**Kick-off: six-axis industrial robot arm for heavy handling**

Our customers in press and body shops lift castings, body panels and weld tools by crane or with two smaller machines. They want one floor-mounted six-axis robot arm that does the job alone. We plan 1,500 a year.

**What it must do**
- Carry 210 kg, with the load's centre up to 200 mm ahead of the tool face and 200 mm off its axis.
- Reach 2,700 mm from the base axis to the wrist centre.
- Serve stations all round it, with no dead sector.
- Turn at 100°/s or more on the three main axes and 150°/s or more on the wrist axes.
- Repeat a position within ±0.1 mm.
- Put its hand, held straight, through a 350 mm square opening to a depth of 600 mm.
- Hold its load when power fails. The swing about the base must end at a mechanical stop that survives full load, reach and speed.

**What it must fit**
- Tool face to ISO 9409-1-125-6-M10.
- Our existing control cabinet: six 400 V three-phase servo amplifiers, 24 V for brakes, position data over RS-422. The cables plug in at the base.
- A concrete floor. Base, anchors and sockets stay within 1,200 mm square.
- A fork truck with tines of 120 × 50 mm.
- No more than 1,250 kg, floor fixings included.

**Surroundings and service**
Dust, oil mist and hosing down: drives, gear rooms and electrical housings to IP65. It runs three shifts. Oil is changed with the robot in place. The wrist suffers first in a collision, so it must come off on site without opening the rest of the arm.

**How we work**
We are a foundry with a machine shop. We can cut and harden gears but can't grind their teeth, and there will be no pressure-die tooling for this product.

The designer's answer:

## What 210 kg at full stretch asks of each axis

With the arm level and the hand straight, the load's centre is 2.79 m from the shoulder and 3.14 m from the base axis; bending the hand adds about 40 mm. The load's weight is 210 × 9.81 = 2,060 N. Each axis gets a servomotor and a reducer; I count 80 % of the motor's stall torque times the ratio.

| Axis | Load alone asks | Motor gives | Reducer rated | Speed |
|---|---|---|---|---|
| A1 swing | 2,070 kg m² to turn | 28 × 257 × 0.8 = 5,760 Nm | 5,600 Nm | 123°/s |
| A2 shoulder | 2,060 × 2.79 = 5,750 Nm | 28 × 268 × 0.8 = 6,000 Nm | 7,000 Nm | 115°/s |
| A3 elbow | 2,060 × 1.64 = 3,380 Nm | 28 × 252 × 0.8 = 5,640 Nm | 5,000 Nm | 112°/s |
| A4 roll | 2,060 × 0.48 = 990 Nm | 9 × 223 × 0.8 = 1,610 Nm | 1,500 Nm | 179°/s |
| A5 bend | 990 Nm | 9 × 248 × 0.8 = 1,790 Nm | 1,400 Nm | 172°/s |
| A6 turn | 2,060 × 0.2 = 410 Nm | 9 × 154 × 0.8 = 1,110 Nm | 800 Nm | 219°/s |

The shoulder is the problem: the load leaves at most 250 Nm for the weight of the arm itself. Swinging the load up to speed in half a second takes 2,070 × 4.3 = 8,900 Nm of A1's 14,000 Nm peak; with the arm's own inertia the start takes longer.

## Four choices that fix the layout

| Question | Chosen | Rejected, and why |
|---|---|---|
| How to drive the elbow | Motor and reducer at the elbow | Parallelogram from the shoulder: at full reach link and forearm are within about 5° of a line. A 400 mm crank in line with the forearm then has a 35 mm lever, and the load puts 97 kN in the rod |
| How to relieve the shoulder | Hydraulic cylinder on gas accumulators | Coil springs for 28 to 39 kN over 218 mm must store 15 kJ, about 77 kg of wire at 700 MPa |
| Where the wrist motors go | Behind the elbow | On the wrist: a 240 mm motor outside the A5 reducer ends some 370 mm from the arm's line; the opening allows 175 |
| How to end the swing | Stop that slides ±18° | Fixed stop: 123 mm of buffer and 50 mm of dog at 292 mm radius take 34°, leaving 326° |

## Balancing the shoulder

The cylinder joins a pin on the column's tail to a lug 195 mm from the shoulder axis. Bore 56 and rod 28 mm leave 1,847 mm², so 150 to 250 bar pulls with 28 to 46 kN. With the link at its lowest the lever is 190 mm; the pull there, an estimated 39 kN, gives 7,400 Nm.

With the link upright the lever shrinks to 22 mm, so the drive carries nearly everything. I estimate 5,100 Nm left for A2 in the worst pose, to be confirmed by test.

The rear pin stands out of the column: 46 kN at 28 mm from the boss bends its 40 mm section to 205 MPa, hence heat-treated 42CrMo4. The 70 mm barrel sees 114 MPa at its bore.

## A slim hand driven from behind

Three timing belts turn three concentric shafts through the forearm. The outer drives A4, the middle A5 through a bevel pair, the inner A6 through bevels and a spur pair. All of this comes before the last reducers, which shrinks its play: 0.24 mm between the spur teeth at 46 mm radius, divided by 146, moves a point 200 mm off the axis by 0.007 mm.

The shafts plug into the wrist with keyed sleeves, so the wrist comes off with sixteen M10 screws. These also hold the A4 reducer to its housing, so that room is drained first. The price is speed: up to 5,930 rpm in long shafts that I estimate whirl at 7,800. They steady each other on ball bearings. The controller must also correct A5 and A6 when A4 turns, and A6 when A5 turns.

## Stopping a loaded swing

A dog on the column pushes two steel plates along a curved channel. When the plates reach the end, an aluminium tube between them folds: 220 kN × 57 mm = 12.5 kJ. The load alone brings ½ × 2,070 × 2.15² = 4.8 kJ. I estimate that the stretched arm adds 1,300 kg m², and A1's rotor and centre gear 750 through their ratios: ½ × 4,120 × 2.15² = 9.5 kJ in all. A stop may not count on the brake or on the give of the arm. A 58 mm tube, good for 8.8 kJ, would need their help, so this one is 83 mm long. Of the 3 kJ to spare, a motor that still pushes takes 14,000 Nm × 57 / 292 = 2.7 kJ. The rest is less than my estimates may be out, so the tube needs a thicker wall before release. Each 10 mm of tube takes 2° from either end of the swing, and 83 mm leaves just ±180°.

## What each family is made of

| Pieces | Material | Process | What it asks of the shape |
|---|---|---|---|
| Base, column, link arm, wrist neck, balancer eyes | Ductile iron | Sand casting, milling | Draft, cored rooms, raised pads to mill |
| Arm housing, swivel head | Aluminium A356 | Sand casting, milling | The same; light, as they load A2 and A3 |
| Wrist housing, two covers | Aluminium A356 | Gravity die casting | Open shapes that leave a steel mould |
| Main pinions, spur gears | 16MnCr5 | Hobbing, case hardening | Room for the hob to run out |
| Outer and middle drive tubes | S355 | Turning, grinding | Short bearing seats |
| Inner shaft, stubs, sleeves, pulleys | C45 | Turning | Keys; hard tracks under fast seals |
| Brackets, connector box | S235 | Laser, bending | Bend radius of one thickness |
| Floor plates | S235 | Plasma, drilling | Flat outline |
| Wrist motor plate | Aluminium 6061-T6 | Laser, milling | Slots to tension the belts |
| Stop plates, dog, buffer | 42CrMo4, 42CrMo4, 6063-T6 | Milling, casting, turning | The tube must be the weakest piece |
| Balancer barrel and manifold | S355 | Turning and honing; sawing and milling | Weldable to each other |
| Balancer rod, pins; tool flange | 42CrMo4 | Turning; rod and pins ground | Plain rounds |

Sand moulds suit 1,500 a year and allow the deep cores that these hollow castings need.

Cycloidal reducers with their main bearings, bevel gears, motors with resolver and brake, accumulators, seals and connectors are bought. We can't grind gear teeth, and the repeatability depends on them.

## Twelve cables through a turning base

Six motor cables, six resolver cables and an earth wire form a 42 mm bundle. It lies in a loop on the connector tray and rises through an 80 mm bore in A1, 1,140 mm from clamp to clamp. The cables for the upper four motors continue in a 54 mm hose outside the column, through the link's hollow body and over the elbow. No wire enters the wrist. A board in a sealed case at the base turns the resolver signals into RS-422.

## Building it and keeping it running

1. Fit the stop to the base, then the column with its reducer.
2. Hoist on the link arm with the A2 reducer, then the forearm with A3.
3. Slide the drive shafts in from behind as one cartridge; fit the A3 motor.
4. Plug on the wrist, then fit belts, motor plate and wrist motors.
5. Pin in the balancer, lay the cables and close the box.
6. On site, anchor four plates and bolt the base to them with eight M24.

The anchors lie outside the base's outline, so they can be tightened with the robot standing. Glands and clamps open round the laid hose.

## Verdict on the brief

| Target | Verdict |
|---|---|
| 210 kg, offset | A4 to A6 cover the load; A3 keeps 5,000 − 2,060 × 1.68 = 1,540 Nm for the forearm's weight, still to be summed; A2 to be tested with the balancer charged |
| Reach 2,700 mm | Met: the link stops 5° above level, so its 1,155 mm give 350 + 1,151 + 1,200 = 2,701. With 1,150 mm the reach would be 4 mm short |
| No dead sector | Met: ±180° |
| 100 and 150°/s | Met: slowest are 112 and 172°/s |
| ±0.1 mm | To be tested |
| 350 mm opening | Met: over the 600 mm depth, 283 mm across the covers, at most 146 to one side |
| Holding without power | Brake on every motor; those of the wrist must be ordered for at least 990 / 223 = 4.4 Nm; to be tested |
| Swing stop | Not shown yet: the tube takes 12.5 kJ against 9.5 + 2.7 = 12.2, the dog's screws 420 kN against 260; the stop cover's dowels, which get about half that push, need a sum; to be crash-tested |
| Tool face, cabinet | Face met: six M10 on 125 mm. Cabinet fits in 400 V, 24 V and RS-422; ask whether its amplifiers give 48 A at peak and weaken the field |
| 1,200 mm square | Met: 1,073 × 1,002 mm; the anchors' hold in the concrete must be calculated |
| Fork tines | Met: pockets 150 × 76 mm |
| 1,250 kg | Met: 1,122 kg estimated, to be weighed |
| IP65 | To be tested; the wrist motors' sliding flanges still lack a seal; the box hood only keeps knocks off |
| Three shifts | Open: work out the life of reducers, belts, cables and balancer |
| Oil change in place | Met: every gear room has a filler and a drain |
| Wrist change | Met: sixteen screws, the arm stays closed |

The stop is the weakest point. The tube may reach 260 kN, and the dog's screws, an estimated 60 kN each, don't share that evenly, as it acts 65 mm outside their circle. Five screws would put 0.32 of it on each end screw and start to shear at 60 / 0.32 = 190 kN. The dog therefore spreads over nine, which cuts the largest share to 0.144 and holds 60 / 0.144 = 420 kN. The tube must be replaced after each crash. A balancer that loses its gas overloads A2, so its pressure gauge belongs in the service round. Between rounds A2's brake must hold arm and load alone, at most (7,400 + 5,100) / 268 = 47 Nm at the motor, so the main motors are bought with brakes of 55 Nm; that may take a longer motor than the 325 mm drawn.

design.py (build123d, millimetres) builds the pieces and their assembly, and ends with product, the parts list, where each made piece names the folder of its shop programs. Its other words: bodies: what moves as one, the first standing still; joins: how the copies of a body hold; joints: a tree, each at 0 in the pose drawn; loops: pins that close a linkage; couples: gears, screws, belts and cables; followers: pushed along until they touch; order: each copy with the way it comes from, and how far; show: about six seconds of the product at work; stands: false if it is held, hung or bolted down; mounted: what a wall, door or bench holds; pushed: stays until it is moved on; yearly: how many are made in a year; spec: the ratings, loads, sizes and flows of such a product; drives: what moves each axis; tools: tool points with their payload; harnesses: wires and cables with their ends, holds and runs, cut to length. Part 1 of 5:

FILE: design.py
"""Six-axis industrial robot, 210 kg at 2.7 m: base frame, rotating column, counterbalancer, link arm, arm and in-line wrist."""

import math
from bisect import bisect
from dataclasses import dataclass
from functools import cache
from itertools import accumulate

from build123d import *


X, Y, Z = Vector(1, 0, 0), Vector(0, 1, 0), Vector(0, 0, 1)
CUT = Mode.SUBTRACT
COARSE = {3: 0.5, 4: 0.7, 5: 0.8, 6: 1, 8: 1.25, 10: 1.5, 12: 1.75, 16: 2, 20: 2.5, 24: 3}


@dataclass
class Holes:
    """Like holes that start at spots on a face which looks toward out. A blind thread is drilled three pitches deeper."""

    spots: list
    out: Vector
    d: float
    depth: float
    tap: bool = False
    through: bool = False
    fine: float = 0

    @property
    def pitch(self):
        return self.fine or COARSE[self.d]

    def places(self, lift=0):
        return [facing(Vector(s) + self.out * lift, self.out) for s in self.spots]

    def threads(self):
        return [{"male": False, "d": self.d, "pitch": self.pitch, "from": Vector(s), "to": Vector(s) - self.out * self.depth} for s in self.spots]


@dataclass
class DowelSlot:
    """A slot for a clocking dowel, on a face which looks toward out. It points to the datum: the dowel or pilot that locates the piece."""

    datum: Vector
    at: Vector
    out: Vector
    wide: float
    depth: float
    through: bool = True

    def face(self):
        with BuildSketch(Plane(self.at, Vector(self.at) - Vector(self.datum), self.out)) as sketch:
            SlotCenterToCenter(DOWEL_FLOAT, self.wide)
        return sketch.sketch.face()


@dataclass
class Round:
    """A stepped round body: (diameter, where it ends) from start onward, outside and inside; its edges are chamfered."""

    start: float
    outside: list
    inside: list = ()
    edge: float = 0.5
    shallow_keys: bool = False

    @property
    def end(self):
        return self.outside[-1][1]


@dataclass
class Gear:
    """Spur teeth from z = 0 to width on a turned blank."""

    module: float
    teeth: int
    width: float
    blank: Round


@dataclass
class Pulley:
    """A timing pulley: grooves from z = 0, then its one flange, then the steps of its hub."""

    teeth: int
    bore: float
    hub: list
    shallow_keys: bool = False

    @property
    def radius(self):
        return round(self.teeth * BELT_PITCH / math.tau - BELT_LINE, 2)

    @property
    def blank(self):
        return Round(0, [(2 * self.radius, PULLEY_WIDE), (round(2 * self.radius) + 6, PULLEY_WIDE + 2), *self.hub], [(self.bore, self.hub[-1][1])], shallow_keys=self.shallow_keys)


@dataclass
class Reducer:
    """A cycloidal reducer with its output face at z = 0 and three planets behind its back."""

    carrier: float
    length: float
    body: float
    flange: float
    flange_from: float
    flange_to: float
    case_circle: float
    carrier_circle: float
    module: float
    planet: int
    pins: int


@dataclass
class Leaf:
    """A flat of sheet: corners, cut holes (u, v, d), windows (corners) and tapped holes (u, v, d). A flap folds up by angle at a line through at; way is where it points."""

    corners: list
    holes: list = ()
    windows: list = ()
    taps: list = ()
    at: tuple = (0, 0)
    way: float = 90
    angle: float = 90


@dataclass
class Sheet:
    """A sheet piece whose bends have an inside radius of one thickness."""

    thick: float
    base: Leaf
    flaps: list = ()

    def hinge(self, flap):
        return Pos(*flap.at) * Rot(0, 0, flap.way - 90)

    def folded(self, leaf):
        return Location() if leaf is self.base else self.hinge(leaf) * Pos(0, 0, 2 * self.thick) * Rot(leaf.angle, 0, 0) * Pos(0, 0, -2 * self.thick)

    def threads(self):
        return [Holes([spot(self.folded(leaf), u, v, 0)], heading(self.folded(leaf), -Z), d, self.thick, tap=True, through=True) for leaf in (self.base, *self.flaps) for u, v, d in leaf.taps]


def spot(frame, *point):
    return (frame * Pos(*point)).position


def heading(frame, way):
    return spot(frame, way) - frame.position


def facing(at, out, x_dir=None):
    return Plane(at, x_dir=x_dir, z_dir=out).location


def toward(angle, axis=Y):
    """The unit vector at an angle round an axis: from +X to +Y round Z, from +X to +Z round Y, from +Y to +Z round X."""
    u, v = (Y, Z) if axis == X else (X, Z) if axis == Y else (X, Y)
    return u * math.cos(math.radians(angle)) + v * math.sin(math.radians(angle))


def ring(centre, axis, circle, angles):
    return [Vector(centre) + toward(a, axis) * circle / 2 for a in angles]


def spaced(count, first=0.0):
    return [first + k * 360 / count for k in range(count)]


def grouped(groups, each, step, first=0.0):
    return [middle + (k - (each - 1) / 2) * step for middle in spaced(groups, first) for k in range(each)]


def oblong(u0, u1, v0, v1, radius=0):
    return [(u0, v0, radius), (u1, v0, radius), (u1, v1, radius), (u0, v1, radius)]


def sector(centre, inner, outer, start, end, corner=4):
    """Four corners (u, v, radius) of a block between two radii and two angles."""
    return [(centre[0] + r * toward(a).X, centre[1] + r * toward(a).Z, corner) for r, a in ((inner, start), (outer, start), (outer, end), (inner, end))]


def bevel_front(module, teeth, face):
    """(radius, distance from the apex) of the flat front of a mitre gear, two modules under the pitch cone."""
    cone = module * teeth / math.sqrt(2)
    return tuple((1 - face / cone) * (cone + way * 2 * module) / math.sqrt(2) for way in (-1, 1))


# ---------------------------------------------------------------- axes and pose
SHOULDER_OUT, SHOULDER_UP, LINK, FOREARM, DROP, HAND = 350, 675, 1155, 1200, 41, 240
POSE = {"A1": 35, "A2": -115, "A3": 95, "A4": 0, "A5": 0, "A6": 0}
RANGE = {"A1": (-180, 180), "A2": (-140, -5), "A3": (-120, 155), "A4": (-350, 350), "A5": (-125, 125), "A6": (-350, 350)}
SHOULDER, ELBOW = Vector(SHOULDER_OUT, 0, SHOULDER_UP), Vector(0, 0, LINK)
DRAFT = 1.5
SNUG, TIGHT, SLIP, PILOT_PLAY, UNIT_GAP = 0.01, 0.02, 0.03, 0.06, 0.4  # on the diameter: small bearing seats, press fits, keyed slip fits, pilots, and between the parts of a bought unit
BACKLASH = 0.12
DOWEL_FLOAT = 1  # a dowel that only clocks its piece stands in a slot, which is so much longer than wide

# ---------------------------------------------------------------- floor plates and base frame
PLATE = 25
PLATE_OUTLINE = [(400, -115, 15), (450, -165, 15), (545, -165, 15), (595, -100, 15), (595, 100, 15), (545, 165, 15), (450, 165, 15), (400, 115, 15)]
CORNERS = spaced(4, 45)
BOLT_OUT, BOLT_ASIDE, PIN_OUT = 462, 64, 474
ANCHOR_HOLES = Holes([(530, -120, PLATE), (556, 0, PLATE), (530, 120, PLATE)], Z, 22, PLATE, through=True)
PLATE_THREADS = Holes([(BOLT_OUT, s * BOLT_ASIDE, PLATE) for s in (-1, 1)], Z, 24, PLATE, tap=True, through=True)
PLATE_PIN = Holes([(PIN_OUT, 0, PLATE)], Z, 20 - TIGHT, PLATE, through=True)
BASE, BASE_CORNER, FOOT_HIGH, FOOT_FROM, FLANGE_TOP, BOLT_SEAT, SPOT_FACE = 830, 190, 13, 225, 30, 27, 48
DECK, DECK_UNDER, DECK_D, DECK_BORE = 228, 198, 410, 160
CONE = [(FLANGE_TOP - 4, 362, 501), (DECK, 212, 388)]  # z, half length, half width
CONE_ROOM = [(-10, 371, 503), (DECK, 194, 370)]
GABLE = [(-410, 14, 0), (410, 14, 0), (387, 188, 25), (170, 221, 300), (-170, 221, 300), (-387, 188, 25)]
GABLE_ROOM = [(-398, -10, 0), (398, -10, 0), (374, 176, 12), (215, DECK_UNDER, 40), (-215, DECK_UNDER, 40), (-374, 176, 12)]
BASE_WALL = 13
FORK_Y, FORK_Z, FORK_WIDE, FORK_HIGH = 290, 132, 150, 76
NICHE_X, NICHE_Z, NICHE_WIDE = 212, 105, 200
TOWER_BACK, TOWER_HALF, TOWER_TOP, CHANNEL_FLOOR, CHANNEL_R = -374, 180, 312, 224, 335
# The sliding stop is two steel plates with an aluminium tube between them. The dog drives one plate, the other ends in the slots, and in a crash the tube folds: 220 kN over 57 mm.
SLOT_R, SLOT_WIDE, SLOT_DEEP, SLIDER_RUN = 292, 36, 10, 18
STOP_TUBE, SLIDER_THICK, SLIDER_SPIGOT, SLIDER_WIDE = (50, 7, 83), 20, 4, 68
STOP_BUFFER = Round(0, [(STOP_TUBE[0], STOP_TUBE[2])], [(STOP_TUBE[0] - 2 * STOP_TUBE[1], STOP_TUBE[2])])
SPIGOT_D = STOP_BUFFER.inside[0][0] + 4 * TIGHT
SLIDER_BEVEL = [(SLIDER_WIDE / 2, 3), (12, SLIDER_THICK)]  # clears the neck of the dog
TONGUE_Y = STOP_TUBE[2] / 2 + SLIDER_THICK - (SLOT_WIDE - 1) / 2
TONGUE_X, SLOT_HALF = -math.sqrt(SLOT_R ** 2 - TONGUE_Y ** 2), SLIDER_RUN + math.degrees(math.asin(TONGUE_Y / SLOT_R))
COVER_THICK, SLIDER_PLAY = 10, 0.5
COVER_UNDER = TOWER_TOP - COVER_THICK
SLIDER_HIGH = TOWER_TOP - SLIDER_PLAY - CHANNEL_FLOOR + SLOT_DEEP
STOP_COVER = [(x, s * y, r) for s in (-1, 1) for x, y, r in ((-366, 172, 38), (-274, 176, 20), (-205, 172, 12), (-205, 151, 0))[::-s]]
HATCH_WIDE, HATCH_TOP = 270, 185
A1_CARRIER_CIRCLE, A1_CASE_CIRCLE = 300, 454
CARRIER_ANGLES, CASE_ANGLES = grouped(3, 6, 16, 30), spaced(24)
BASE_BOLTS = Holes([Vector(x, y, BOLT_SEAT).rotate(Axis.Z, a) for a in CORNERS for x, y, _ in PLATE_THREADS.spots], Z, 25, BOLT_SEAT, through=True)
BASE_PINS = Holes(ring((0, 0, FLANGE_TOP), Z, 2 * PIN_OUT, CORNERS[1::2]), Z, 20.1, FLANGE_TOP, through=True)
DECK_HOLES = Holes(ring((0, 0, DECK), Z, A1_CARRIER_CIRCLE, CARRIER_ANGLES), Z, 17.5, DECK - DECK_UNDER, through=True)
HOOD_THREADS = Holes([(x, s * y, COVER_UNDER) for s in (-1, 1) for x, y in ((-349, 50), (-329, 144))], Z, 12, 24, tap=True)
STOP_DOWEL = (16, 30)
TOWER_DOWELS = Holes([(-343, s * 108, COVER_UNDER) for s in (-1, 1)], Z, STOP_DOWEL[0] - TIGHT, STOP_DOWEL[1] - COVER_THICK + 0.5)
COVER_SLOT = DowelSlot(*[(x, y, COVER_THICK) for x, y, _ in TOWER_DOWELS.spots], Z, STOP_DOWEL[0] + SLIP, COVER_THICK)
COVER_DOWEL = Holes([COVER_SLOT.datum], Z, COVER_SLOT.wide, COVER_THICK, through=True)
TRAY_THREADS = Holes([(-395, s * 160, FLANGE_TOP) for s in (-1, 1)], Z, 8, FLANGE_TOP - FOOT_HIGH, tap=True, through=True)

# ---------------------------------------------------------------- connector box
SHEET, BOX_HALF, BOX_BACK, BOX_LEAN, PANEL_LONG, TRAY_FRONT, TRAY_STEP, TONGUE_HALF = 3, 184, -560, 22, 288, 200, -380, 128
HOOD_SIDE = [(-572, 36), (-350, 36), (-274, 200), (-274, TOWER_TOP - SHEET), (-462, TOWER_TOP - SHEET)]
HOOD_NOSE, COVER_CLEAR, HOOD_CLEAR = -228, 254, 271
POWER_AT, DATA_AT = [(150, -76), (150, 76)], (235, 110)  # up the panel, across it
POWER_CUT, POWER_SCREWS, DATA_CUT, DATA_SCREWS = (36, 112), (32, 130), 20, (28, 28)  # size 24 B housing and M23 flange socket
SHELL_DEEP = 72
BOARD, BOARD_AT, BOARD_THICK, BOARD_LIFT = (90, 176), (-484, 0), 1.6, 8
PLUG_X, PLUGS = 36, [22 * (k - 3) for k in range(7)]  # six resolvers, then supply and data
CASE_BACK, CASE_FRONT, CASE_HALF, CASE_HIGH, CASE_WALL, CASE_END, LID_THICK = -537, -377, 104, 38, 6, 14, 5
LID_THREADS = Holes([(x, s * (CASE_HALF - 5), CASE_HIGH) for x in (CASE_BACK + 8, CASE_FRONT - 8) for s in (-1, 1)], Z, 4, 10, tap=True)
CASE_THREADS = Holes([(x, s * (CASE_HALF - CASE_END / 2), 0) for x in (-515, -430) for s in (-1, 1)], -Z, 5, 11, tap=True)
CASE_PORTS = Holes([(CASE_FRONT, y, 20) for y in PLUGS], X, 16, CASE_WALL, tap=True, through=True, fine=1.5)
BOARD_HOLES = [(u * (BOARD[0] / 2 - 5), v * (BOARD[1] / 2 - 5)) for u in (-1, 1) for v in (-1, 1)]
POST_THREADS = Holes([(BOARD_AT[0] + u, BOARD_AT[1] + v, CASE_WALL) for u, v in BOARD_HOLES], Z, 3, 4.5, tap=True)
TRAY_CLAMP, EARTH_AT = (-195, 0), (-395, -125)
TONGUE_CORNER, GUARD_FROM, GUARD_GRIP, GUARD_WALL = 15, -120, 10, 1.5  # the cables' loop slides over the end of the tray, on an edge guard
BASE_EARTH = Holes([(*EARTH_AT, FLANGE_TOP)], Z, 6, FLANGE_TOP - FOOT_HIGH, tap=True, through=True)

# ---------------------------------------------------------------- rotating column
A1_CASE_D, A1_CASE_UNDER, COLUMN_UNDER, A1_PILOT, GEAR_ROOF, COLUMN_FLOOR = 490, 270, 350, 400, 386, 420
A1_OFFSET, MOTOR_PILOT, MOTOR_CIRCLE, PILOT_DEEP = 160, 180, 215, 5
PIVOT, CRANK, BALANCER_Y = Vector(-450, 0, 605), 195, -250
CHEEK_FACE, CHEEK_BACK, CHEEK_BORE, WELL_R, WELL_FLOOR = -35, 105, 100, 168, 8
HULL_SIDE = [(-200, 368, 20), (235, 368, 60), (565, 520, 213), (565, 890, 213), (235, 890, 213), (10, 712, 260), (-320, 664, 900), (-522, 684, 72), (-522, 552, 72)]
HULL_PLAN = [(-560, -165, 0), (0, -165, 90), (130, -30, 60), (600, -30, 0), (600, CHEEK_BACK, 0), (170, CHEEK_BACK, 120), (50, 165, 160), (-360, 165, 200), (-560, 10, 0)]
ROOM_SIDE = [(-258, 416, 20), (306, 416, 10), (340, 432, 0), (340, 800, 0), (144, 800, 0), (16, 699, 270), (-320, 650, 900), (-508, 668, 58), (-508, 560, 58)]
ROOM_PLAN = [(-540, -151, 0), (-6, -151, 76), (124, -16, 74), (400, -16, 0), (400, 91, 0), (166, 91, 130), (46, 151, 146), (-355, 151, 186), (-540, 8, 0)]
MOUTH_PLAN = [(-365, -144, 90), (-10, -144, 70), (95, -34, 50), (95, 110, 50), (30, 144, 70), (-290, 144, 90), (-365, 80, 70)]
HULL_EDGE, PIVOT_FACE, PIVOT_BOSS, PIN_D, PIN_LONG, PIN_SEAT, EYE_BEARING = 14, -222, 82, 40, 146, 102, (40, 68, 38)
EYE_SPACER = Round(EYE_BEARING[2] / 2, [(48, 21), (67, 28)], [(PIN_D + 0.1, 28)])
PIVOT_PILOT, PIVOT_WEB = Holes([PIVOT + Y * PIVOT_FACE], -Y, PIN_D - 0.5, PIN_LONG - 2 * EYE_SPACER.end + 1.5), 14
PIVOT_LOCK = Holes([PIVOT + Vector(0, PIVOT_FACE + 40, PIVOT_BOSS / 2 + 1)], Z, 10, PIVOT_BOSS / 2 + 1 - PIN_D / 2, tap=True, through=True)
A2_STOP_R, A2_STOP_Y, STOP_HALF, STOP_FACE = 238, -90, 23, -112
COLUMN_STOPS = [sector((SHOULDER_OUT, SHOULDER_UP), 218, 264, 157, 184, 8), [(110, 385, 8), (315, 412, 8), (321.5, 459, 8), (110, 440, 8)]]
TAIL_HOSE, WINDOW, WINDOW_D = Vector(-330, -168, 498), Vector(0, 0, 605), 110
FLOOR_PADS = [oblong(-A1_OFFSET - 95, -A1_OFFSET + 97, -97, 97, 20), [(-15, 15, 90)]]
FOOT_PAD = Vector(-62, -250, 374)
SIDE_RIB, SIDE_BOSS = [(-275, 538, 4), (-222, 502, 150), (-150, 496, 4), (-151, 484, 4), (-226, 490, 160), (-282, 528, 4)], Vector(-290, -171, 567)
TUBE_D, GLAND_SCREWS, GLAND_BORE = 90, 64, 60
GLAND_SPOTS = [Vector(u, 0, v) * GLAND_SCREWS / 2 for u in (-1, 1) for v in (-1, 1)]
COLUMN_THREADS = Holes(ring((0, 0, COLUMN_UNDER), Z, A1_CASE_CIRCLE, CASE_ANGLES), -Z, 12, 23, tap=True)
A1_MOTOR_THREADS = Holes(ring((-A1_OFFSET, 0, COLUMN_FLOOR), Z, MOTOR_CIRCLE, CORNERS), Z, 12, 20, tap=True)
RISER_THREADS = Holes([(x, 80, COLUMN_FLOOR) for x in (-18, 18)], Z, 8, 14, tap=True)
TAIL_THREADS = Holes([TAIL_HOSE + s for s in GLAND_SPOTS], -Y, 6, 11, tap=True)
FOOT_THREADS = Holes([FOOT_PAD + X * x for x in (-24, 24)], -Y, 8, 14, tap=True)
COLUMN_OIL = Holes(ring(Z * COLUMN_FLOOR, Z, 122, (-130, -10)), Z, 18, COLUMN_FLOOR - GEAR_ROOF, tap=True, through=True, fine=1.5)  # filler and vent

# ---------------------------------------------------------------- main reducers
A2 = Reducer(carrier=320, length=130, body=350, flange=395, flange_from=45, flange_to=80, case_circle=372, carrier_circle=285, module=1.5, planet=91, pins=50)
A3 = Reducer(carrier=250, length=115, body=280, flange=325, flange_from=35, flange_to=67, case_circle=302, carrier_circle=205, module=1.25, planet=89, pins=48)
SUN, PLANET_WIDE, CRANK_D, CRANK_ANGLES, SEAL_CIRCLE = 17, 12, 36, spaced(3, 90), 176
A1_WHEEL, A1_WHEEL_Z, A1_STAGE = Gear(2.5, 110, 18, Round(-60, [(130 - UNIT_GAP, 0), (280, 18)], [(100, 18)])), 360, 42
A1_FOOT, A1_DRAIN = DECK + 18, Holes([toward(-30, Z) * (A1_PILOT / 2 - 2) + Z * (DECK + 9)], toward(-30, Z), 10, 10, tap=True, fine=1)  # at the level of the lip seal, the oil's lowest point
A4_STAGE, A5_STAGE, A6_STAGE = 152, 207, 146
CORD, GROOVE_DEEP, GROOVE_WIDE, MOTOR_RING, NECK_RING = 2, 1.6, 2.7, 184, 122
ROLLER, A1_ROWS, MAIN_ROWS, A4_ROWS, A4_INPUT_ROWS, A5_ROWS, A6_ROWS = 12, (256, 326), (22, 62), (-342, -292), (-344, -280), (76, 108), (166, 200)
TAIL_D, TAIL_LONG, SLEEVE_OUT = 22, 40, 17
ROTOR_SCREW = Holes([(-18, 0, -10)], -X, 6, 7, tap=True, through=True)
A1_PINION = Gear(2.5, 18, 22, Round(0, [(50, 22), (32, 45), (TAIL_D - SLIP, 45 + TAIL_LONG)]))
A2_PINION = Gear(A2.module, SUN, 16, Round(0, [(28.5, 16), (21, 30), (26, 172), (TAIL_D - SLIP, 172 + TAIL_LONG)]))
A3_PINION = Gear(A3.module, SUN, 15, Round(0, [(23.75, 15), (18, 28), (24, 228), (TAIL_D - SLIP, 228 + TAIL_LONG)]))
CHEEK_HOLES = Holes(ring(SHOULDER + Y * CHEEK_FACE, Y, A2.carrier_circle, CARRIER_ANGLES), -Y, 17.5, WELL_FLOOR - CHEEK_FACE, through=True)
A2_MOTOR_THREADS = Holes(ring(SHOULDER + Y * WELL_FLOOR, Y, MOTOR_CIRCLE, CORNERS), Y, 12, 20, tap=True)

# ---------------------------------------------------------------- link arm
LINK_PARTING, LINK_FACE, LINK_DISC, DISC_OUT, ELBOW_FACE = -262, CHEEK_FACE - A2.flange_to, 207, -200, -215
# along the link, half width, outer face, inner face, fullness
LINK_ROWS = [(0, 201, -336, -123, 5), (131, 195, -348, -123, 5), (265, 175, -360, -130, 4.5), (400, 152, -368, -150, 4), (533, 137, -372, -168, 4), (667, 129, -372, -186, 4),
             (800, 130, -368, -204, 4), (935, 140, -356, -217, 4.5), (1047, 153, -337, -221, 5), (1135, 161, -332, -221, 5.5), (1317, 162, -332, -221, 5.5)]
LINK_ROOM = [(-20, 186, -321, -214, 4), (131, 181, -335, -213, 4), (195, 173, -341, -200, 4), (265, 161, -347, -152, 4), (400, 139, -355, -163, 4), (533, 124, -359, -181, 4),
             (667, 116, -359, -199, 4), (800, 117, -355, -217, 4), (935, 124, -342, -232, 4), (1005, 110, -328, -240, 3.5), (1075, 66, -318, -243, 3)]
BROW = [(-150, -60, 0), (260, -60, 0), (260, -12, 0), (110, 72, 220), (-60, 68, 160), (-150, -10, 0)]
LUG = [(-257, -62, 61), (-150, -62, 45), (-85, 60, 30), (-110, 190, 20), (-181, 150, 20), (-200, 80, 60), (-257, 38, 61)]
LUG_IN, LUG_OUT, LUG_FACE = -218, -282, -338
ROD_SLOT = [(-330, -80, 0), (-124, -80, 0), (-124, 50, 50), (-200, 150, 0), (-330, 150, 0)]
FRONT_LUG = [(200, -21, 0), (262, -27.5, 6), (264, 15, 40), (180, 135, 0), (165, 100, 0)]
REAR_EAR = [(-165, 90, 0), (-150, 205, 0), (-238, 205, 30), (-244, 150, 40)]
DISC_EAR = [(110, -160, 0), (170, -172, 12), (172, -100, 0)]
LINK_STOPS, REAR_STOP_FROM, ELBOW_STOP = (-6, 100.7), 89, (-108, -87)
CUP_D, CUP_FLOOR, CAP_D, CAP_SEAT, CAP_THICK, CAP_SLOT = 244, -240, 284, -326, 3, (-25, 114, 80)
CUP_NOTCH = oblong(-62, 62, LINK - 146, LINK - 90, 8)
RIDGE_FROM, RIDGE_TURN, RIDGE = Vector(-130, DISC_OUT, 8), -8, [(0, 0), (22, 50, 120), (22, 265, 120), (0, 315)]
SCOOPS, SCOOP, SCOOP_WALL = [Vector(0, -349, 190), Vector(0, -355, 905)], [(-9, -40), (0, -12, 20), (0, 12, 20), (-9, 40)], 16
FLUTE_AXIS, FLUTE, FLUTE_WALL = -399, [(29, 310), (46, 590, 3600), (27, 850)], 12
LINK_THREADS = Holes(ring(Y * LINK_FACE, Y, A2.case_circle, CASE_ANGLES), Y, 12, 23, tap=True)
CUP_HOLES = Holes(ring(ELBOW + Y * ELBOW_FACE, Y, A3.carrier_circle, [-a for a in CARRIER_ANGLES]), Y, 17.5, ELBOW_FACE - CUP_FLOOR, through=True)
CAP_THREADS = Holes(ring(ELBOW + Y * CAP_SEAT, Y, 266, (-25, 50, 130, 205)), -Y, 5, 10, tap=True)
PIN_PILOT = Holes([(-CRANK, LUG_FACE, 0)], -Y, PIN_D - 0.5, PIN_LONG + 0.5)
KEEPER_SCREWS, KEEPER_TURN = 68, 50
KEEPER_THREADS = Holes(ring((-CRANK, LUG_FACE, 0), Y, KEEPER_SCREWS, spaced(2, KEEPER_TURN)), -Y, 8, 14, tap=True)
CLAMP_SCREWS, CLAMP_HIGH = 76, 48
SCOOP_HOLES = Holes([at + X * s * CLAMP_SCREWS / 2 for at in SCOOPS for s in (-1, 1)], -Y, 6.6, SCOOP_WALL, through=True)
LINK_EARTH = Holes([Vector(50, -220, 45)], -Y, 6, 12, tap=True)
LINK_OIL = Holes([(60, -210, -125), (128, -210, 22)], -Y, 18, 24, tap=True, through=True, fine=1.5)  # drain and filler

# ---------------------------------------------------------------- arm
ARM_BACK, ARM_FRONT, ARM_SIDE, ARM_PAD, ARM_WALL, MOTOR_PLATE = -175, 770, ELBOW_FACE + A3.flange_to, 146, 11, 20
# along the arm, underside, top, half width, fullness
ARM_ROWS = [(ARM_BACK, -210, 165, 140, 6), (0, -203, 162, 140, 5), (147, -190, 140, 134, 3.5), (314, -169, 102, 122, 2.5), (500, -158, 79, 118, 2.1), (640, -161, 79, 120, 2.05), (ARM_FRONT, -163, 81, 122, 2.05)]
GEAR_HATCH = [(-124, -182, 50), (124, -182, 50), (124, -85, 30), (72, -30, 40), (55, 95, 40), (-55, 95, 40), (-72, -30, 40), (-124, -85, 30)]
PLATE_SHAPE = [(-138, -208, 58), (138, -208, 58), (138, 163, 58), (-138, 163, 58)]
ELBOW_RING, SUMP_FLOOR, SUMP_WALL, SEAL_FLOOR, ARM_PILOT, ARM_THROAT = 168, -81, -70, -60, 170, 110
A3_STOP_R, A3_STOP_Y, ARM_STOPS, BLOCK_FACE = 208, -183, (-15, 35), -202
ARM_BLOCK = [*sector((0, 0), 186, 230, *ARM_STOPS)[:2], (249, 44, 150), *sector((0, 0), 186, 230, *ARM_STOPS)[2:], (202, 36, 120)]
ARM_FIN = [(15, -185, 0), (70, -262, 14), (175, -170, 0)]
ARM_HORN = [(-165, 140, 0), (-118, 140, 0), (-122, 205, 14), (-161, 205, 14)]
ARM_HOSE, ARM_HOSE_PAD, ARM_CLAMP = Vector(325, -40, 164), 110, Vector(40, 55, 168)
ARM_THREADS = Holes(ring(Y * ARM_SIDE, Y, A3.case_circle, CASE_ANGLES), -Y, 12, 26, tap=True)
A3_MOTOR_THREADS = Holes(ring(Y * ARM_PAD, Y, MOTOR_CIRCLE, CORNERS), Y, 12, 21, tap=True)
WRIST_CIRCLE, WRIST_ANGLES = 220, spaced(16, 11.25)
FRONT_THREADS = Holes(ring((ARM_FRONT, 0, -DROP), X, WRIST_CIRCLE, WRIST_ANGLES), X, 10, 23, tap=True)
BACK_THREADS = Holes([(ARM_BACK, s * y, z) for s in (-1, 1) for y, z in ((22, -195), (118, -30), (118, 60), (85, 135))], -X, 8, 17, tap=True)
ARM_HOSE_THREADS = Holes([(ARM_HOSE.X + x, -8, ARM_HOSE_PAD) for x in (-45, 45)], Z, 8, 16, tap=True)
ARM_CLAMP_THREADS = Holes([ARM_CLAMP + Y * s * CLAMP_SCREWS / 2 for s in (-1, 1)], Z, 6, 14, tap=True)
ARM_BOSS = Holes([(738, -118, -125)], -Y, 8, 12, tap=True)
FRONT_CLAMPING = Holes(ring((ARM_FRONT - 8, 0, -DROP), X, 132, grouped(2, 5, 14, 90)), X, 6.5, 26, through=True)  # to hold the casting
SIDE_CLAMPING = [Holes([(x, -20, 188) for x in (-150, -133)], -Y, 6.5, 40, through=True), Holes([(66, -14, -228), (86, -14, -222)], -Y, 6.5, 28, through=True)]  # to hold the casting
GAUGE_CAP = Round(0, [(26, 4), (76, 24)], edge=3)
GAUGE_CAP_SEAT = Holes([Z * GAUGE_CAP.start], -Z, 8, 12, tap=True)

# ---------------------------------------------------------------- wrist drive behind the elbow
# Three dry timing belts (8M, 29 m/s at most) drive three shafts, one inside another, which steady each other on shielded ball bearings: they turn at 5930 rpm at most and whirl at 7800.
WRIST_MOTOR_PILOT, WRIST_MOTOR_CIRCLE, WRIST_SHAFT, SHAFT_OUT, SHAFT_SHOULDER, WRIST_KEY, WRIST_KEY_AT = 110, 145, 22, 80, 5, (6, 70), -43
KEY, KEY_LONG = 5, 14
KEY_SEAT, KEYWAY = {5: 3, 6: 3.5}, {5: 2.3, 6: 2.8}  # depths in shaft and hub by the key's width, to DIN 6885-1
SHALLOW_SEAT, SHALLOW_KEYWAY = 2.5, 2.7  # in the thin walls of the two drive tubes, and in the hubs that are made for them
BELT_PITCH, BELT_LINE, BELT_WIDE, BELT_BACK, PULLEY_WIDE, PULLEY_GROOVE = 8, 0.686, 12, 2.2, 14, (5.3, 3.6)
BELT_TAKE_UP = 1.5  # each motor slides so far either way in its seat; it is drawn outward with 500 N and screwed down
# The small pulleys slide onto the keyed shafts of the motors, whose bearings take no press, and a set screw holds each against the shoulder.
A4_WHEEL, A4_PINION = Pulley(44, 55 - 2 * TIGHT, [(70, 33), (63, 38)], shallow_keys=True), Pulley(30, WRIST_SHAFT, [(40, 72)])
A5_WHEEL, A5_PINION = Pulley(36, 35 - 2 * TIGHT, [(52, 18)], shallow_keys=True), Pulley(30, WRIST_SHAFT, [(40, 52)])
A6_WHEEL, A6_PINION = Pulley(32, 15 - TIGHT, [(30, 18)]), Pulley(24, WRIST_SHAFT, [(40, 32)])
# wheel, pinion, where the grooves start along the arm, and the motor's angle round the A4 line
REAR_STAGES = {"A4": (A4_WHEEL, A4_PINION, -132, -51), "A5": (A5_WHEEL, A5_PINION, -152, -129), "A6": (A6_WHEEL, A6_PINION, -172, 90)}
BELTS = {"A4": (512, 106.5), "A5": (480, 107.7), "A6": (384, 79.4)}  # length, and the centre distance that it gives
WRIST_MOTORS = {k: Vector(ARM_BACK - MOTOR_PLATE, 0, -DROP) + toward(a, X) * BELTS[k][1] for k, (_, _, _, a) in REAR_STAGES.items()}
WRIST_MOTOR_THREADS = Holes([s for at in WRIST_MOTORS.values() for s in ring(at, X, WRIST_MOTOR_CIRCLE, CORNERS)], -X, 8, MOTOR_PLATE, tap=True, through=True)
MOTOR_PLATE_HOLES = Holes([Vector(s) - X * MOTOR_PLATE for s in BACK_THREADS.spots], -X, 9, MOTOR_PLATE, through=True)
DOWEL, BACK_DOWELS = (8, 24), Holes([(ARM_BACK, -118, 15), (ARM_BACK, 118, 10)], -X, 8 - TIGHT, 12)
PLATE_SLOT = DowelSlot(*BACK_DOWELS.spots, X, DOWEL[0] + TIGHT, MOTOR_PLATE)
PLATE_DOWEL = Holes([PLATE_SLOT.datum], X, PLATE_SLOT.wide, MOTOR_PLATE, through=True)
WEB_BACK, WEB_FLOOR, WEB_FRONT, WEB_HALF, WEB_SEAT, WEB_BORE, RETAINER_THICK, END_PLAY = -94, -81, -76, 54, 80 - SNUG, 73, 3, 0.5
RETAINER_SCREWS, RETAINER_TURN = 132, 35
RETAINER_THREADS = Holes(ring((WEB_BACK, 0, -DROP), X, RETAINER_SCREWS, spaced(2, RETAINER_TURN)), -X, 6, WEB_FRONT - WEB_BACK, tap=True, through=True)
TAIL_SEAT, A5_STEADY, A6_STEADIES = 32 + SNUG, 436, (13, 615)  # the motor plate slides over the tail bearing
BORE_RELIEF = 0.08  # the pressed hubs narrow the tubes, and the bearings must still slide through
A4_TUBE = Round(REAR_STAGES["A4"][2], [(55 + SNUG, WEB_FLOOR), (56, -30), (55, 30), (56, 690), (55 + 2 * TIGHT, 716.5)],
                [(47 + BORE_RELIEF, WEB_BACK - END_PLAY), (47 + TIGHT, WEB_BACK + 14 + END_PLAY), (46.2, A5_STEADY - END_PLAY), (47 + TIGHT, 675), (47 + BORE_RELIEF, 716.5)], shallow_keys=True)
A5_TUBE = Round(REAR_STAGES["A5"][2], [(35 + SNUG, WEB_BACK + 14), (36, A5_STEADY), (35 + SNUG, A5_STEADY + 10), (35 - SLIP, 780.5)],
                [(28 + BORE_RELIEF, -120), (28 + TIGHT, A6_STEADIES[0] + 2), (27.2, A6_STEADIES[1] - 2), (28 + TIGHT, 780.5)], shallow_keys=True)
A6_SHAFT = Round(ARM_BACK - 9, [(15 + SNUG, -154), (15 - SLIP, A6_STEADIES[0] - 10), (15 + SNUG, A6_STEADIES[0]), (16, A6_STEADIES[1]), (15 + SNUG, A6_STEADIES[1] + 10), (15 - SLIP, 756.5)])
A5_STUB = Round(A5_TUBE.end + END_PLAY, [(35 - SLIP, 947), (35 + SNUG, 983), (41, 1128), (35 + SNUG, 1165)], [(24 + SNUG, 796), (18, 1157), (25, 1158), (28 + TIGHT, 1165)])
A6_STUB = Round(A6_SHAFT.end + END_PLAY, [(15 - SLIP, 777), (15 + SNUG, 1184)])
COUPLINGS = {"A4": Round(690, [(68, 747)], [(55, 747)], 1, shallow_keys=True), "A5": Round(758, [(45, 805)], [(35, 805)], 1, shallow_keys=True), "A6": Round(737, [(25, 775)], [(15, 775)], 1)}
KEYS_AT = {"A4 tube": [-115, 703], "A4 input": [733], "A5 tube": [-142, 769], "A5 stub": [793, 1149], "A6 shaft": [-163, 746], "A6 stub": [767, 1175]}
# The set screws of the sleeves and of the main rotors stand with their tips in pockets of the shafts.
POCKET = 1
COUPLING_SCREWS = {k: Holes([(-COUPLINGS[k].outside[0][0] / 2, 0, KEYS_AT[name][1])], -X, 5, 5, tap=True, through=True) for k, name in (("A5", "A5 tube"), ("A6", "A6 shaft"))}
COUPLING_POCKETS = {k: Holes([Vector(h.spots[0]) + X * h.depth], -X, 5.2, POCKET) for k, h in COUPLING_SCREWS.items()}

# ---------------------------------------------------------------- wrist, from its centre
WRIST_D, HOUSING_BACK, A4_BACK, A4_FRONT, NECK_BACK, NECK_FLANGE, NECK_D = 244, ARM_FRONT - FOREARM, -350, -270, -237, -215, 200
WRIST_HOUSING = Round(HOUSING_BACK - 7, [(ARM_PILOT - PILOT_PLAY, HOUSING_BACK), (WRIST_D, A4_BACK)], [(72, -429), (64, -418), (190, A4_BACK - 6), (200, A4_BACK)], 1)
HOUSING_HOLES = Holes(ring(X * A4_BACK, X, WRIST_CIRCLE, WRIST_ANGLES), X, 11, A4_BACK - HOUSING_BACK, through=True)
NECK_ROWS = [(-222, 64, 64, 2.1), (-190, 59, 60, 2.5), (-150, 54, 58, 3), (-100, 50, 57, 3.5), (-20, 49, 56, 3.5)]  # along, half height, half width, fullness
HUB_R, HUB_HALF, NECK_BORE, NECK_CIRCLE, NECK_ANGLES = 68, 62, 80, 166, grouped(4, 3, 20)
NECK_HOLES = Holes(ring(X * NECK_BACK, X, NECK_CIRCLE, NECK_ANGLES), -X, 11, NECK_FLANGE - NECK_BACK, through=True)
NECK_COLLAR, HUB_SEAT, HUB_FLOOR, BEVEL_BORE, BEVEL_FLOOR = 146, 72 - SNUG, -42, 79, 18
HUB_THREADS = Holes(ring(Y * HUB_HALF, Y, 112, grouped(3, 4, 22)), Y, 10, 17.5, tap=True)  # the neck's bore passes between two groups
A4_INPUT = Round(A4_TUBE.end + END_PLAY - FOREARM, [(55 - SLIP, COUPLINGS["A4"].end + 2 - FOREARM), (55, A4_BACK - 12), (184, A4_BACK - 1)], [(47, -262)], 1)
QUILL_FLANGE, QUILL_RING, QUILL_SINK = 114, -218, (9.5, 5.5)
QUILL = Round(-241, [(QUILL_FLANGE - PILOT_PLAY, -229), (84 - SLIP, QUILL_RING - GROOVE_WIDE / 2), (84 - 2 * GROOVE_DEEP, QUILL_RING + GROOVE_WIDE / 2), (84 - SLIP, -205), (73, -58)],
              [(62 - SNUG, A5_STUB.outside[1][1] + END_PLAY - FOREARM), (56, -72), (62 - SNUG, -58)])
# The fast lip seals of the two stubs run on tracks that are induction-hardened and plunge-ground.
SEAL_TRACKS, TRACK_LONG = {"A5 stub": FOREARM + QUILL.start - 2, "A6 stub": A5_STUB.start - 1}, 11
QUILL_THREADS = Holes(ring(X * QUILL.outside[0][1], X, 100, CORNERS), -X, 5, 11, tap=True)
QUILL_HOLES = Holes(ring(Z * QUILL.start, Z, 100, CORNERS), -Z, 5.5, QUILL.outside[0][1] - QUILL.start, through=True)
FORK, HEAD_R, HEAD_FAR, HEAD_NEAR, HEAD_FRONT, COLLAR_D, LAY = 65, 120, 96, -116, 190, 190, 104
A5_PILOT, A6_PILOT, A6_FLOOR, GEAR_FLOOR, BRIDGE_R = 186, 158, 150, -84, 32
OVAL, GEAR_ROOM = (88, 68), (63, 51)  # radii round the wrist centre and round the second lay shaft
A5_THREADS = Holes(ring(Y * HEAD_FAR, Y, 214, spaced(16, 11.25)), Y, 8, 20, tap=True)
A6_THREADS = Holes(ring(X * HEAD_FRONT, X, 174, spaced(12, 15)), X, 8, 18, tap=True)
OVAL_THREADS = Holes([(x, HEAD_NEAR, s * z) for s in (-1, 1) for x, z in ((-62, 40), (5, 73), (78, 61), (146, 41))], -Y, 6, 14, tap=True)
SLEEVE_CIRCLE, OVAL_RIM, OVAL_HIGH = 65, 8, 16
OVAL_HOLES = Holes(OVAL_THREADS.spots, Y, 6.6, OVAL_RIM, through=True)
SLEEVE_THREADS = Holes([s for x in (0, LAY) for s in ring((x, GEAR_FLOOR, 0), Y, SLEEVE_CIRCLE, CORNERS)], -Y, 5, 11, tap=True)
BEVEL_ROOM = Holes([(LAY, GEAR_FLOOR, 0)], -Y, 46, 112)
SLEEVE = Round(-HUB_FLOOR, [(50, 84), (78, 91)], [(32 - SNUG, 9 - HUB_FLOOR), (27, 82), (32 - SNUG, 91)])
SLEEVE_HOLES = Holes(ring(Z * SLEEVE.end, Z, SLEEVE_CIRCLE, CORNERS), Z, 5.5, 7, through=True)
LAY_SHAFT, LAY_KEYS, LAY_GEAR_AT = Round(16, [(15 + TIGHT, 34), (20, SLEEVE.start), (15 + SNUG, 112)]), (25, 102), 112
# Each lay gear is pressed on at the bench until it is flush with its shaft, short of the bearing; the sleeve's screws go in through four holes in the gear.
LAY_HUB = LAY_GEAR_AT - SLEEVE.end - END_PLAY
LAY_WHEEL, LAY_PINION = Gear(2, 58, 14, Round(0, [(120, 14), (24, LAY_HUB)], [(15 - TIGHT, LAY_HUB)])), Gear(2, 46, 14, Round(0, [(96, 14), (24, LAY_HUB)], [(15 - TIGHT, LAY_HUB)]))
LAY_WHEEL_HOLES, LAY_PINION_HOLES = [Holes(ring((0, 0, 0), Z, SLEEVE_CIRCLE, spaced(4, first)), -Z, 10, LAY_WHEEL.width, through=True) for first in (54, 37.5)]
LARGE_BEVEL, SMALL_BEVEL = (2.5, 28, 11, 58, 50, 35), (2, 20, 8, 34, 26, 15)  # module, teeth, face, apex to back, hub, bore
# The last bevel gear slides onto the keyed input of the A6 reducer, whose bearings take no press; an end screw with thread lock draws it against the shoulder.
SMALL_BEVEL_FRONT, END_WASHER = bevel_front(*SMALL_BEVEL[:3])[1], (5.5, 18, 2)
A6_INPUT_SHAFT = Round(16.6, [(SMALL_BEVEL[5] - SLIP, SMALL_BEVEL[3]), (30, 96)])
END_THREAD = Holes([Z * A6_INPUT_SHAFT.start], -Z, 5, 12.5, tap=True)  # centre hole DIN 332 D M5
A5_FLANGE, A6_FLANGE, A6_NOSE, FLANGE_BACK = 116, 210, 156, 224
ROUND_COVER = [(0, 139), (80, 136), (94, 130), (95, A5_FLANGE), (119, A5_FLANGE), (119, 124), (99.5, 124), (99, 133), (92, 139), (80, 142), (45, 145), (0, 146)]
ROUND_COVER_HOLES = Holes(ring(Z * 124, Z, 214, spaced(16, 11.25)), Z, 9, 8, through=True)
TOOL_FLANGE = Round(FLANGE_BACK, [(160, HAND)], [(80, HAND)], 1)  # ISO 9409-1-125-6-M10
TOOL_THREADS = Holes(ring(Z * HAND, Z, 125, spaced(6)), Z, 10, HAND - FLANGE_BACK, tap=True, through=True)
TOOL_DOWEL = Holes(ring(Z * HAND, Z, 125, [90]), Z, 10, HAND - FLANGE_BACK, through=True)
# the O-rings on the reducers' pilots: the bore that each seals, its place, and the part that carries it
PILOT_RINGS = {"A1 O-ring": (A1_PILOT, COLUMN_UNDER + 2.6, "A1 case-1"), "A2 O-ring": (A2.body, A2.flange_to + 6, "A2 case-1"), "A3 O-ring": (A3.body, A3.flange_to + 6, "A3 case-1"),
               "A4 O-ring": (200, A4_BACK - 2.4, "A4 case-1"), "A5 O-ring": (NECK_BORE, HUB_HALF - 2.6, "A5 carrier-1"), "A6 O-ring": (A6_PILOT, HEAD_FRONT - 6, "A6 case-1")}
# Each gear room has a filler and a drain. Neck and head share one fill, which passes through the open bearings of the lay shafts.
oil_port = lambda at, out, radius, wall: Holes([at + out * radius], out, 10, wall, tap=True, through=True, fine=1)
ARM_OIL_Y, ARM_DRAIN, ARM_DRAIN_R = -104, 277.5, 193
ARM_OIL = [oil_port(Y * ARM_OIL_Y, toward(ARM_DRAIN - 180), 169.7, 35), oil_port(Y * ARM_OIL_Y, toward(ARM_DRAIN), ARM_DRAIN_R, 58)]
DRAIN_BOSS = sector((0, 0), 138, ARM_DRAIN_R + 0.5, ARM_DRAIN - 5, ARM_DRAIN + 5)  # carries the drain across the dry room of the arm
HOUSING_OIL, NECK_OIL = [[oil_port(X * x, way, radius, wall) for way in (Z, -Z)] for x, radius, wall in ((-390, WRIST_D / 2, 27), (0, HUB_R, 31))]
HEAD_OIL = [oil_port(X * LAY, toward(a), BRIDGE_R, 9) for a in (125, -125)]
COVER_OIL = oil_port(X * -48, -Y, OVAL_HIGH - HEAD_NEAR + 1, 9)
FLANGE_CIRCLE = 104
FLANGE_HOLES, FLANGE_SINK = Holes(ring(Z * HAND, Z, FLANGE_CIRCLE, spaced(12, 15)), Z, 11, HAND - FLANGE_BACK, through=True), (17, 10.5)
# The flange's dowel is pushed into the reducer by hand, and shut in by the floor of its slot.
FLANGE_SLOT = DowelSlot(Z * FLANGE_BACK, *ring(Z * FLANGE_BACK, Z, FLANGE_CIRCLE, [-90]), -Z, DOWEL[0] + TIGHT, DOWEL[1] / 2 + END_PLAY, through=False)
FLANGE_VENT = Holes([FLANGE_SLOT.at + Z * FLANGE_HOLES.depth], Z, 6, FLANGE_HOLES.depth, through=True)

# ---------------------------------------------------------------- zeroing gauges
# On A1 to A5 the sprung pin of a cartridge in one link is pressed into a conical notch on the other; A6 is set by two lines.
ZERO = {"A1": -90, "A2": -120, "A3": 5, "A4": 0, "A5": 0, "A6": 0}
LONG_REACH, SHORT_REACH, GAUGE_GAP, GAUGE_SEAT, STUD_HIGH, MARK_DEEP = 65, 25, 1, 34, 6, 0.5
GAUGE_R = {"A1": 264, "A2": 254, "A3": 184, "A4": 99, "A5": 102}
STUD_SEATS = {axis: Holes([at + toward(angle) * GAUGE_R[axis]], -Y, 8, 8) for axis, at, angle in (("A2", SHOULDER + Y * STOP_FACE, 175), ("A3", Y * BLOCK_FACE, -ZERO["A3"]), ("A5", Y * -58, 180))}
over_stud = lambda axis, reach: Y * (STUD_SEATS[axis].spots[0].Y - STUD_HIGH - GAUGE_GAP - reach)
NOTCHES = {"A1": Holes([(-GAUGE_R["A1"], 0, COVER_THICK)], Z, 6, 0.5), "A4": Holes([(-227, 0, GAUGE_R["A4"])], Z, 6, 1.5)}
GAUGES = {axis: Holes([at], out, 8, thick, tap=True, through=True) for axis, at, out, thick in (
    ("A1", toward(180 - ZERO["A1"], Z) * GAUGE_R["A1"] + Z * (TOWER_TOP + GAUGE_GAP + LONG_REACH), Z, 22),
    ("A2", toward(175 + ZERO["A2"] + 90) * GAUGE_R["A2"] + over_stud("A2", LONG_REACH), -Y, 34),
    ("A3", ELBOW + Z * GAUGE_R["A3"] + over_stud("A3", LONG_REACH), -Y, 34),
    ("A4", Vector(NOTCHES["A4"].spots[0]) + Z * (GAUGE_GAP + SHORT_REACH), Z, 6),
    ("A5", -X * GAUGE_R["A5"] + over_stud("A5", SHORT_REACH), -Y, 24))}
ZERO_STUD, STUD_NOTCH = Round(-7, [(8 + SLIP, 0), (18, STUD_HIGH)]), Holes([Z * STUD_HIGH], Z, 6, 0.5)
FOOT_EAR = oblong(-15, 15, GAUGES["A1"].spots[0].Z - GAUGES["A1"].depth, GAUGES["A1"].spots[0].Z + 1, 3)
HEAD_EAR = [(-75, -26, 0), (-75, 26, 0), (-114, 9, 8), (-114, -9, 8)]
ELBOW_EAR = [(-34, LINK + 148, 0), (34, LINK + 148, 0), (12, LINK + 198, 14), (-12, LINK + 198, 14)]
GAUGE_FLAT = GAUGES["A4"].spots[0].Z - GAUGES["A4"].depth
GAUGE_HOLDER_THREADS = Holes([(A4_FRONT - x, 0, GAUGE_FLAT) for x in (8, 30)], Z, 5, 11, tap=True)

# ---------------------------------------------------------------- counterbalancer, from its rear pin
# Oil on the rod's side of the piston, held at 150 to 250 bar by the accumulators, pulls with 28 to 46 kN; the room behind the piston is vented.
EYE_D, EYE_WIDE, EYE_NECK, ROD_D, BORE, BARREL_THREAD = 126, 50, 73, 28, 56, 60
EYE_THREAD = Holes([X * EYE_NECK], X, 24, 42, tap=True, through=True, fine=2)
# The eyes are turned until the accumulators stand upright and the pins lie parallel, and are then locked by their nuts.
EYE_NUT, STUD_END, CAP_FROM, CAP_TO = 12, 87, 91, 103
END_CAP = Round(40, [(24, STUD_END), (21, CAP_FROM), (70, CAP_TO), (BARREL_THREAD - 3, CAP_TO + 5), (BARREL_THREAD, CAP_TO + 20)], edge=1)
CAP_VENT = Holes([(24, 0, END_CAP.end)], Z, 4, END_CAP.end - CAP_FROM, through=True)
BREATHER_THREAD = Holes([(24, 0, CAP_FROM)], -Z, 5, 6, tap=True)
CAP_SPANNER = Holes(ring(Z * CAP_FROM, Z, 56, (90, 270)), -Z, 6, 4)
BARREL = Round(CAP_TO, [(70, 405)], [(BARREL_THREAD, END_CAP.end + 4), (BORE, 405)])

MANIFOLD_FROM, MANIFOLD_TO, MANIFOLD_HALF, MANIFOLD_WIDE, SPLAY, SPLAY_FROM, GALLERY = 380, 455, 105, 90, 26, 50, 424
PORTS = [Holes([Vector(MANIFOLD_FROM, 0, s * SPLAY_FROM) + toward(s * (90 - SPLAY)) * 31], toward(180 - s * SPLAY), 18, 16, tap=True, fine=1.5) for s in (1, -1)]
PORT_WAYS = [Holes(p.spots, p.out, 6, 34) for p in PORTS]
GALLERY_WAYS = [Holes([(GALLERY, 0, s * MANIFOLD_HALF)], Z * s, 9, 85, through=True) for s in (1, -1)]
GALLERY_ENDS = [Holes(w.spots, w.out, 10, 10, tap=True, fine=1) for w in GALLERY_WAYS]
GAUGE_PORTS = Holes([(GALLERY, -MANIFOLD_WIDE / 2, z) for z in (82, -50)], -Y, 10, 12, tap=True, fine=1)
GAUGE_WAYS = Holes(GAUGE_PORTS.spots, -Y, 5, MANIFOLD_WIDE / 2)
CHAMBER, GLAND_CIRCLE = 44, 68
# From the oil outward the rod passes a guide ring, a U-cup and a wiper; the piston has a U-cup and a guide ring. Grooves to ISO 5597, 6195 and 10766.
ROD_WAY = ROD_D + 0.2
GLAND = Round(429, [(CHAMBER - PILOT_PLAY, 438), (39.2, 442), (CHAMBER - PILOT_PLAY, MANIFOLD_TO), (104, 480), (88, 490)],
              [(ROD_WAY, 446), (33, 455.7), (ROD_WAY, 466), (36, 472.3), (ROD_WAY, 483), (36, 488), (ROD_WAY, 490)])
GLAND_THREADS = Holes(ring(X * MANIFOLD_TO, X, GLAND_CIRCLE, CORNERS), X, 8, 18, tap=True)
GLAND_HOLES = Holes(ring(Z * GLAND.end, Z, GLAND_CIRCLE, CORNERS), Z, 9, GLAND.end - MANIFOLD_TO, through=True)
PISTON_AT = 448  # the piston is still clear of the manifold when the front buffer of A2 is pressed flat
ROD = Round(40, [(24, STUD_END), (21, CAP_FROM), (ROD_D, PISTON_AT), (21, PISTON_AT + 5), (24, PISTON_AT + 30)], edge=1)  # from the front pin
ROD_FLATS, FLATS_LONG = 24, 12
GUIDE_PLAY, PISTON_LAND = 0.18, BORE - 0.4  # the PTFE guide ring has room to grow when warm, and keeps the lands off the barrel
PISTON = Round(PISTON_AT - 14, [(42, PISTON_AT), (PISTON_LAND, PISTON_AT + 4), (46, PISTON_AT + 11.5), (PISTON_LAND, PISTON_AT + 16), (51, PISTON_AT + 25.7), (PISTON_LAND, ROD.end)],
               [(ROD_D + 0.08, PISTON_AT - 10), (32.8, PISTON_AT - 6), (ROD_D + 0.08, PISTON_AT), (24, ROD.end)])
PISTON_SPANNER = Holes(ring(Z * PISTON.end, Z, 38, (90, 270)), Z, 6, 6)
FORK_SPACER = Round(EYE_BEARING[2] / 2, [(48, 21), (67, (LUG_IN - LUG_OUT) / 2 - 0.5)], [(PIN_D + 0.1, (LUG_IN - LUG_OUT) / 2 - 0.5)])
PIN = Round(0, [(PIN_D - TIGHT, PIN_LONG)], edge=1)  # a sliding fit; it is drawn by its two threads
PIN_POCKET = Holes([(0, PIN_D / 2, PIN_LONG - 2 * EYE_SPACER.end - 40)], Y, 10.2, 3)
PIN_THREADS = Holes(ring(Z * PIN_LONG, Z, 20, (90, 270)), Z, 8, 14, tap=True)
BRACKET, KEEPER, PIN_CAP = 6, (100, 54), 104
TAIL_PLATE = [(-62, 46, 8), (-100, -30, 8), (-48, -135, 8), (48, -95, 8), (48, 46, 8)]
FOOT_HOSE, RISER_HIGH = Vector(FOOT_PAD.X, -385, 452), 50
DOG_NECK = [(232, -38, 4), (292, -17, 4), (292, 17, 4), (232, 38, 4)]
DOG_THICK, DOG_NOSE = 22, [(0, 240), (9, 240), (9.5, 264, 12), (25, 286, 24), (23, 323, 21), (0, 323)]
DOG_HOLES = Holes(ring(Z * A1_CASE_UNDER, Z, A1_CASE_CIRCLE, range(-60, 61, 15)), Z, 12.5, DOG_THICK, through=True)
# The dog's plate is part of a ring, drafted both ways from its middle: (radius, height), and what is kept of it, (x, height)
DOG_PLATE = [(214.5, 0), (215.1, -DOG_THICK / 2), (248.9, -DOG_THICK / 2), (249.5, 0), (248.9, DOG_THICK / 2), (215.1, DOG_THICK / 2)]
DOG_ENDS = [(95, 0), (95.7, -13), (260, -13), (260, 13), (95.7, 13)]

# ---------------------------------------------------------------- sheet pieces
def cap_slot(more=0):
    middle, long, wide = CAP_SLOT
    return oblong(-wide / 2 - more, wide / 2 + more, middle - long / 2 - more, middle + long / 2 + more, wide / 2 - 3 + more)


CLAMP_TAPS = lambda v: [(s * CLAMP_SCREWS / 2, v, 6) for s in (-1, 1)]
FOUR = lambda at, size, d: [(at[1] + u * size[1] / 2, at[0] + v * size[0] / 2, d) for u in (-1, 1) for v in (-1, 1)]
TRAY_HALF = BOX_HALF - 1
PANEL = Leaf(oblong(-TRAY_HALF, TRAY_HALF, 0, PANEL_LONG), [(DATA_AT[1], DATA_AT[0], DATA_CUT), *(hole for at in POWER_AT for hole in FOUR(at, POWER_SCREWS, 4.5)), *FOUR(DATA_AT, DATA_SCREWS, 4.5)],
             [[(u, v, 2) for u, v, _ in (FOUR(at, POWER_CUT, 0)[k] for k in (0, 2, 3, 1))] for at in POWER_AT], (), (BOX_BACK, 0), 180, 90 + BOX_LEAN)
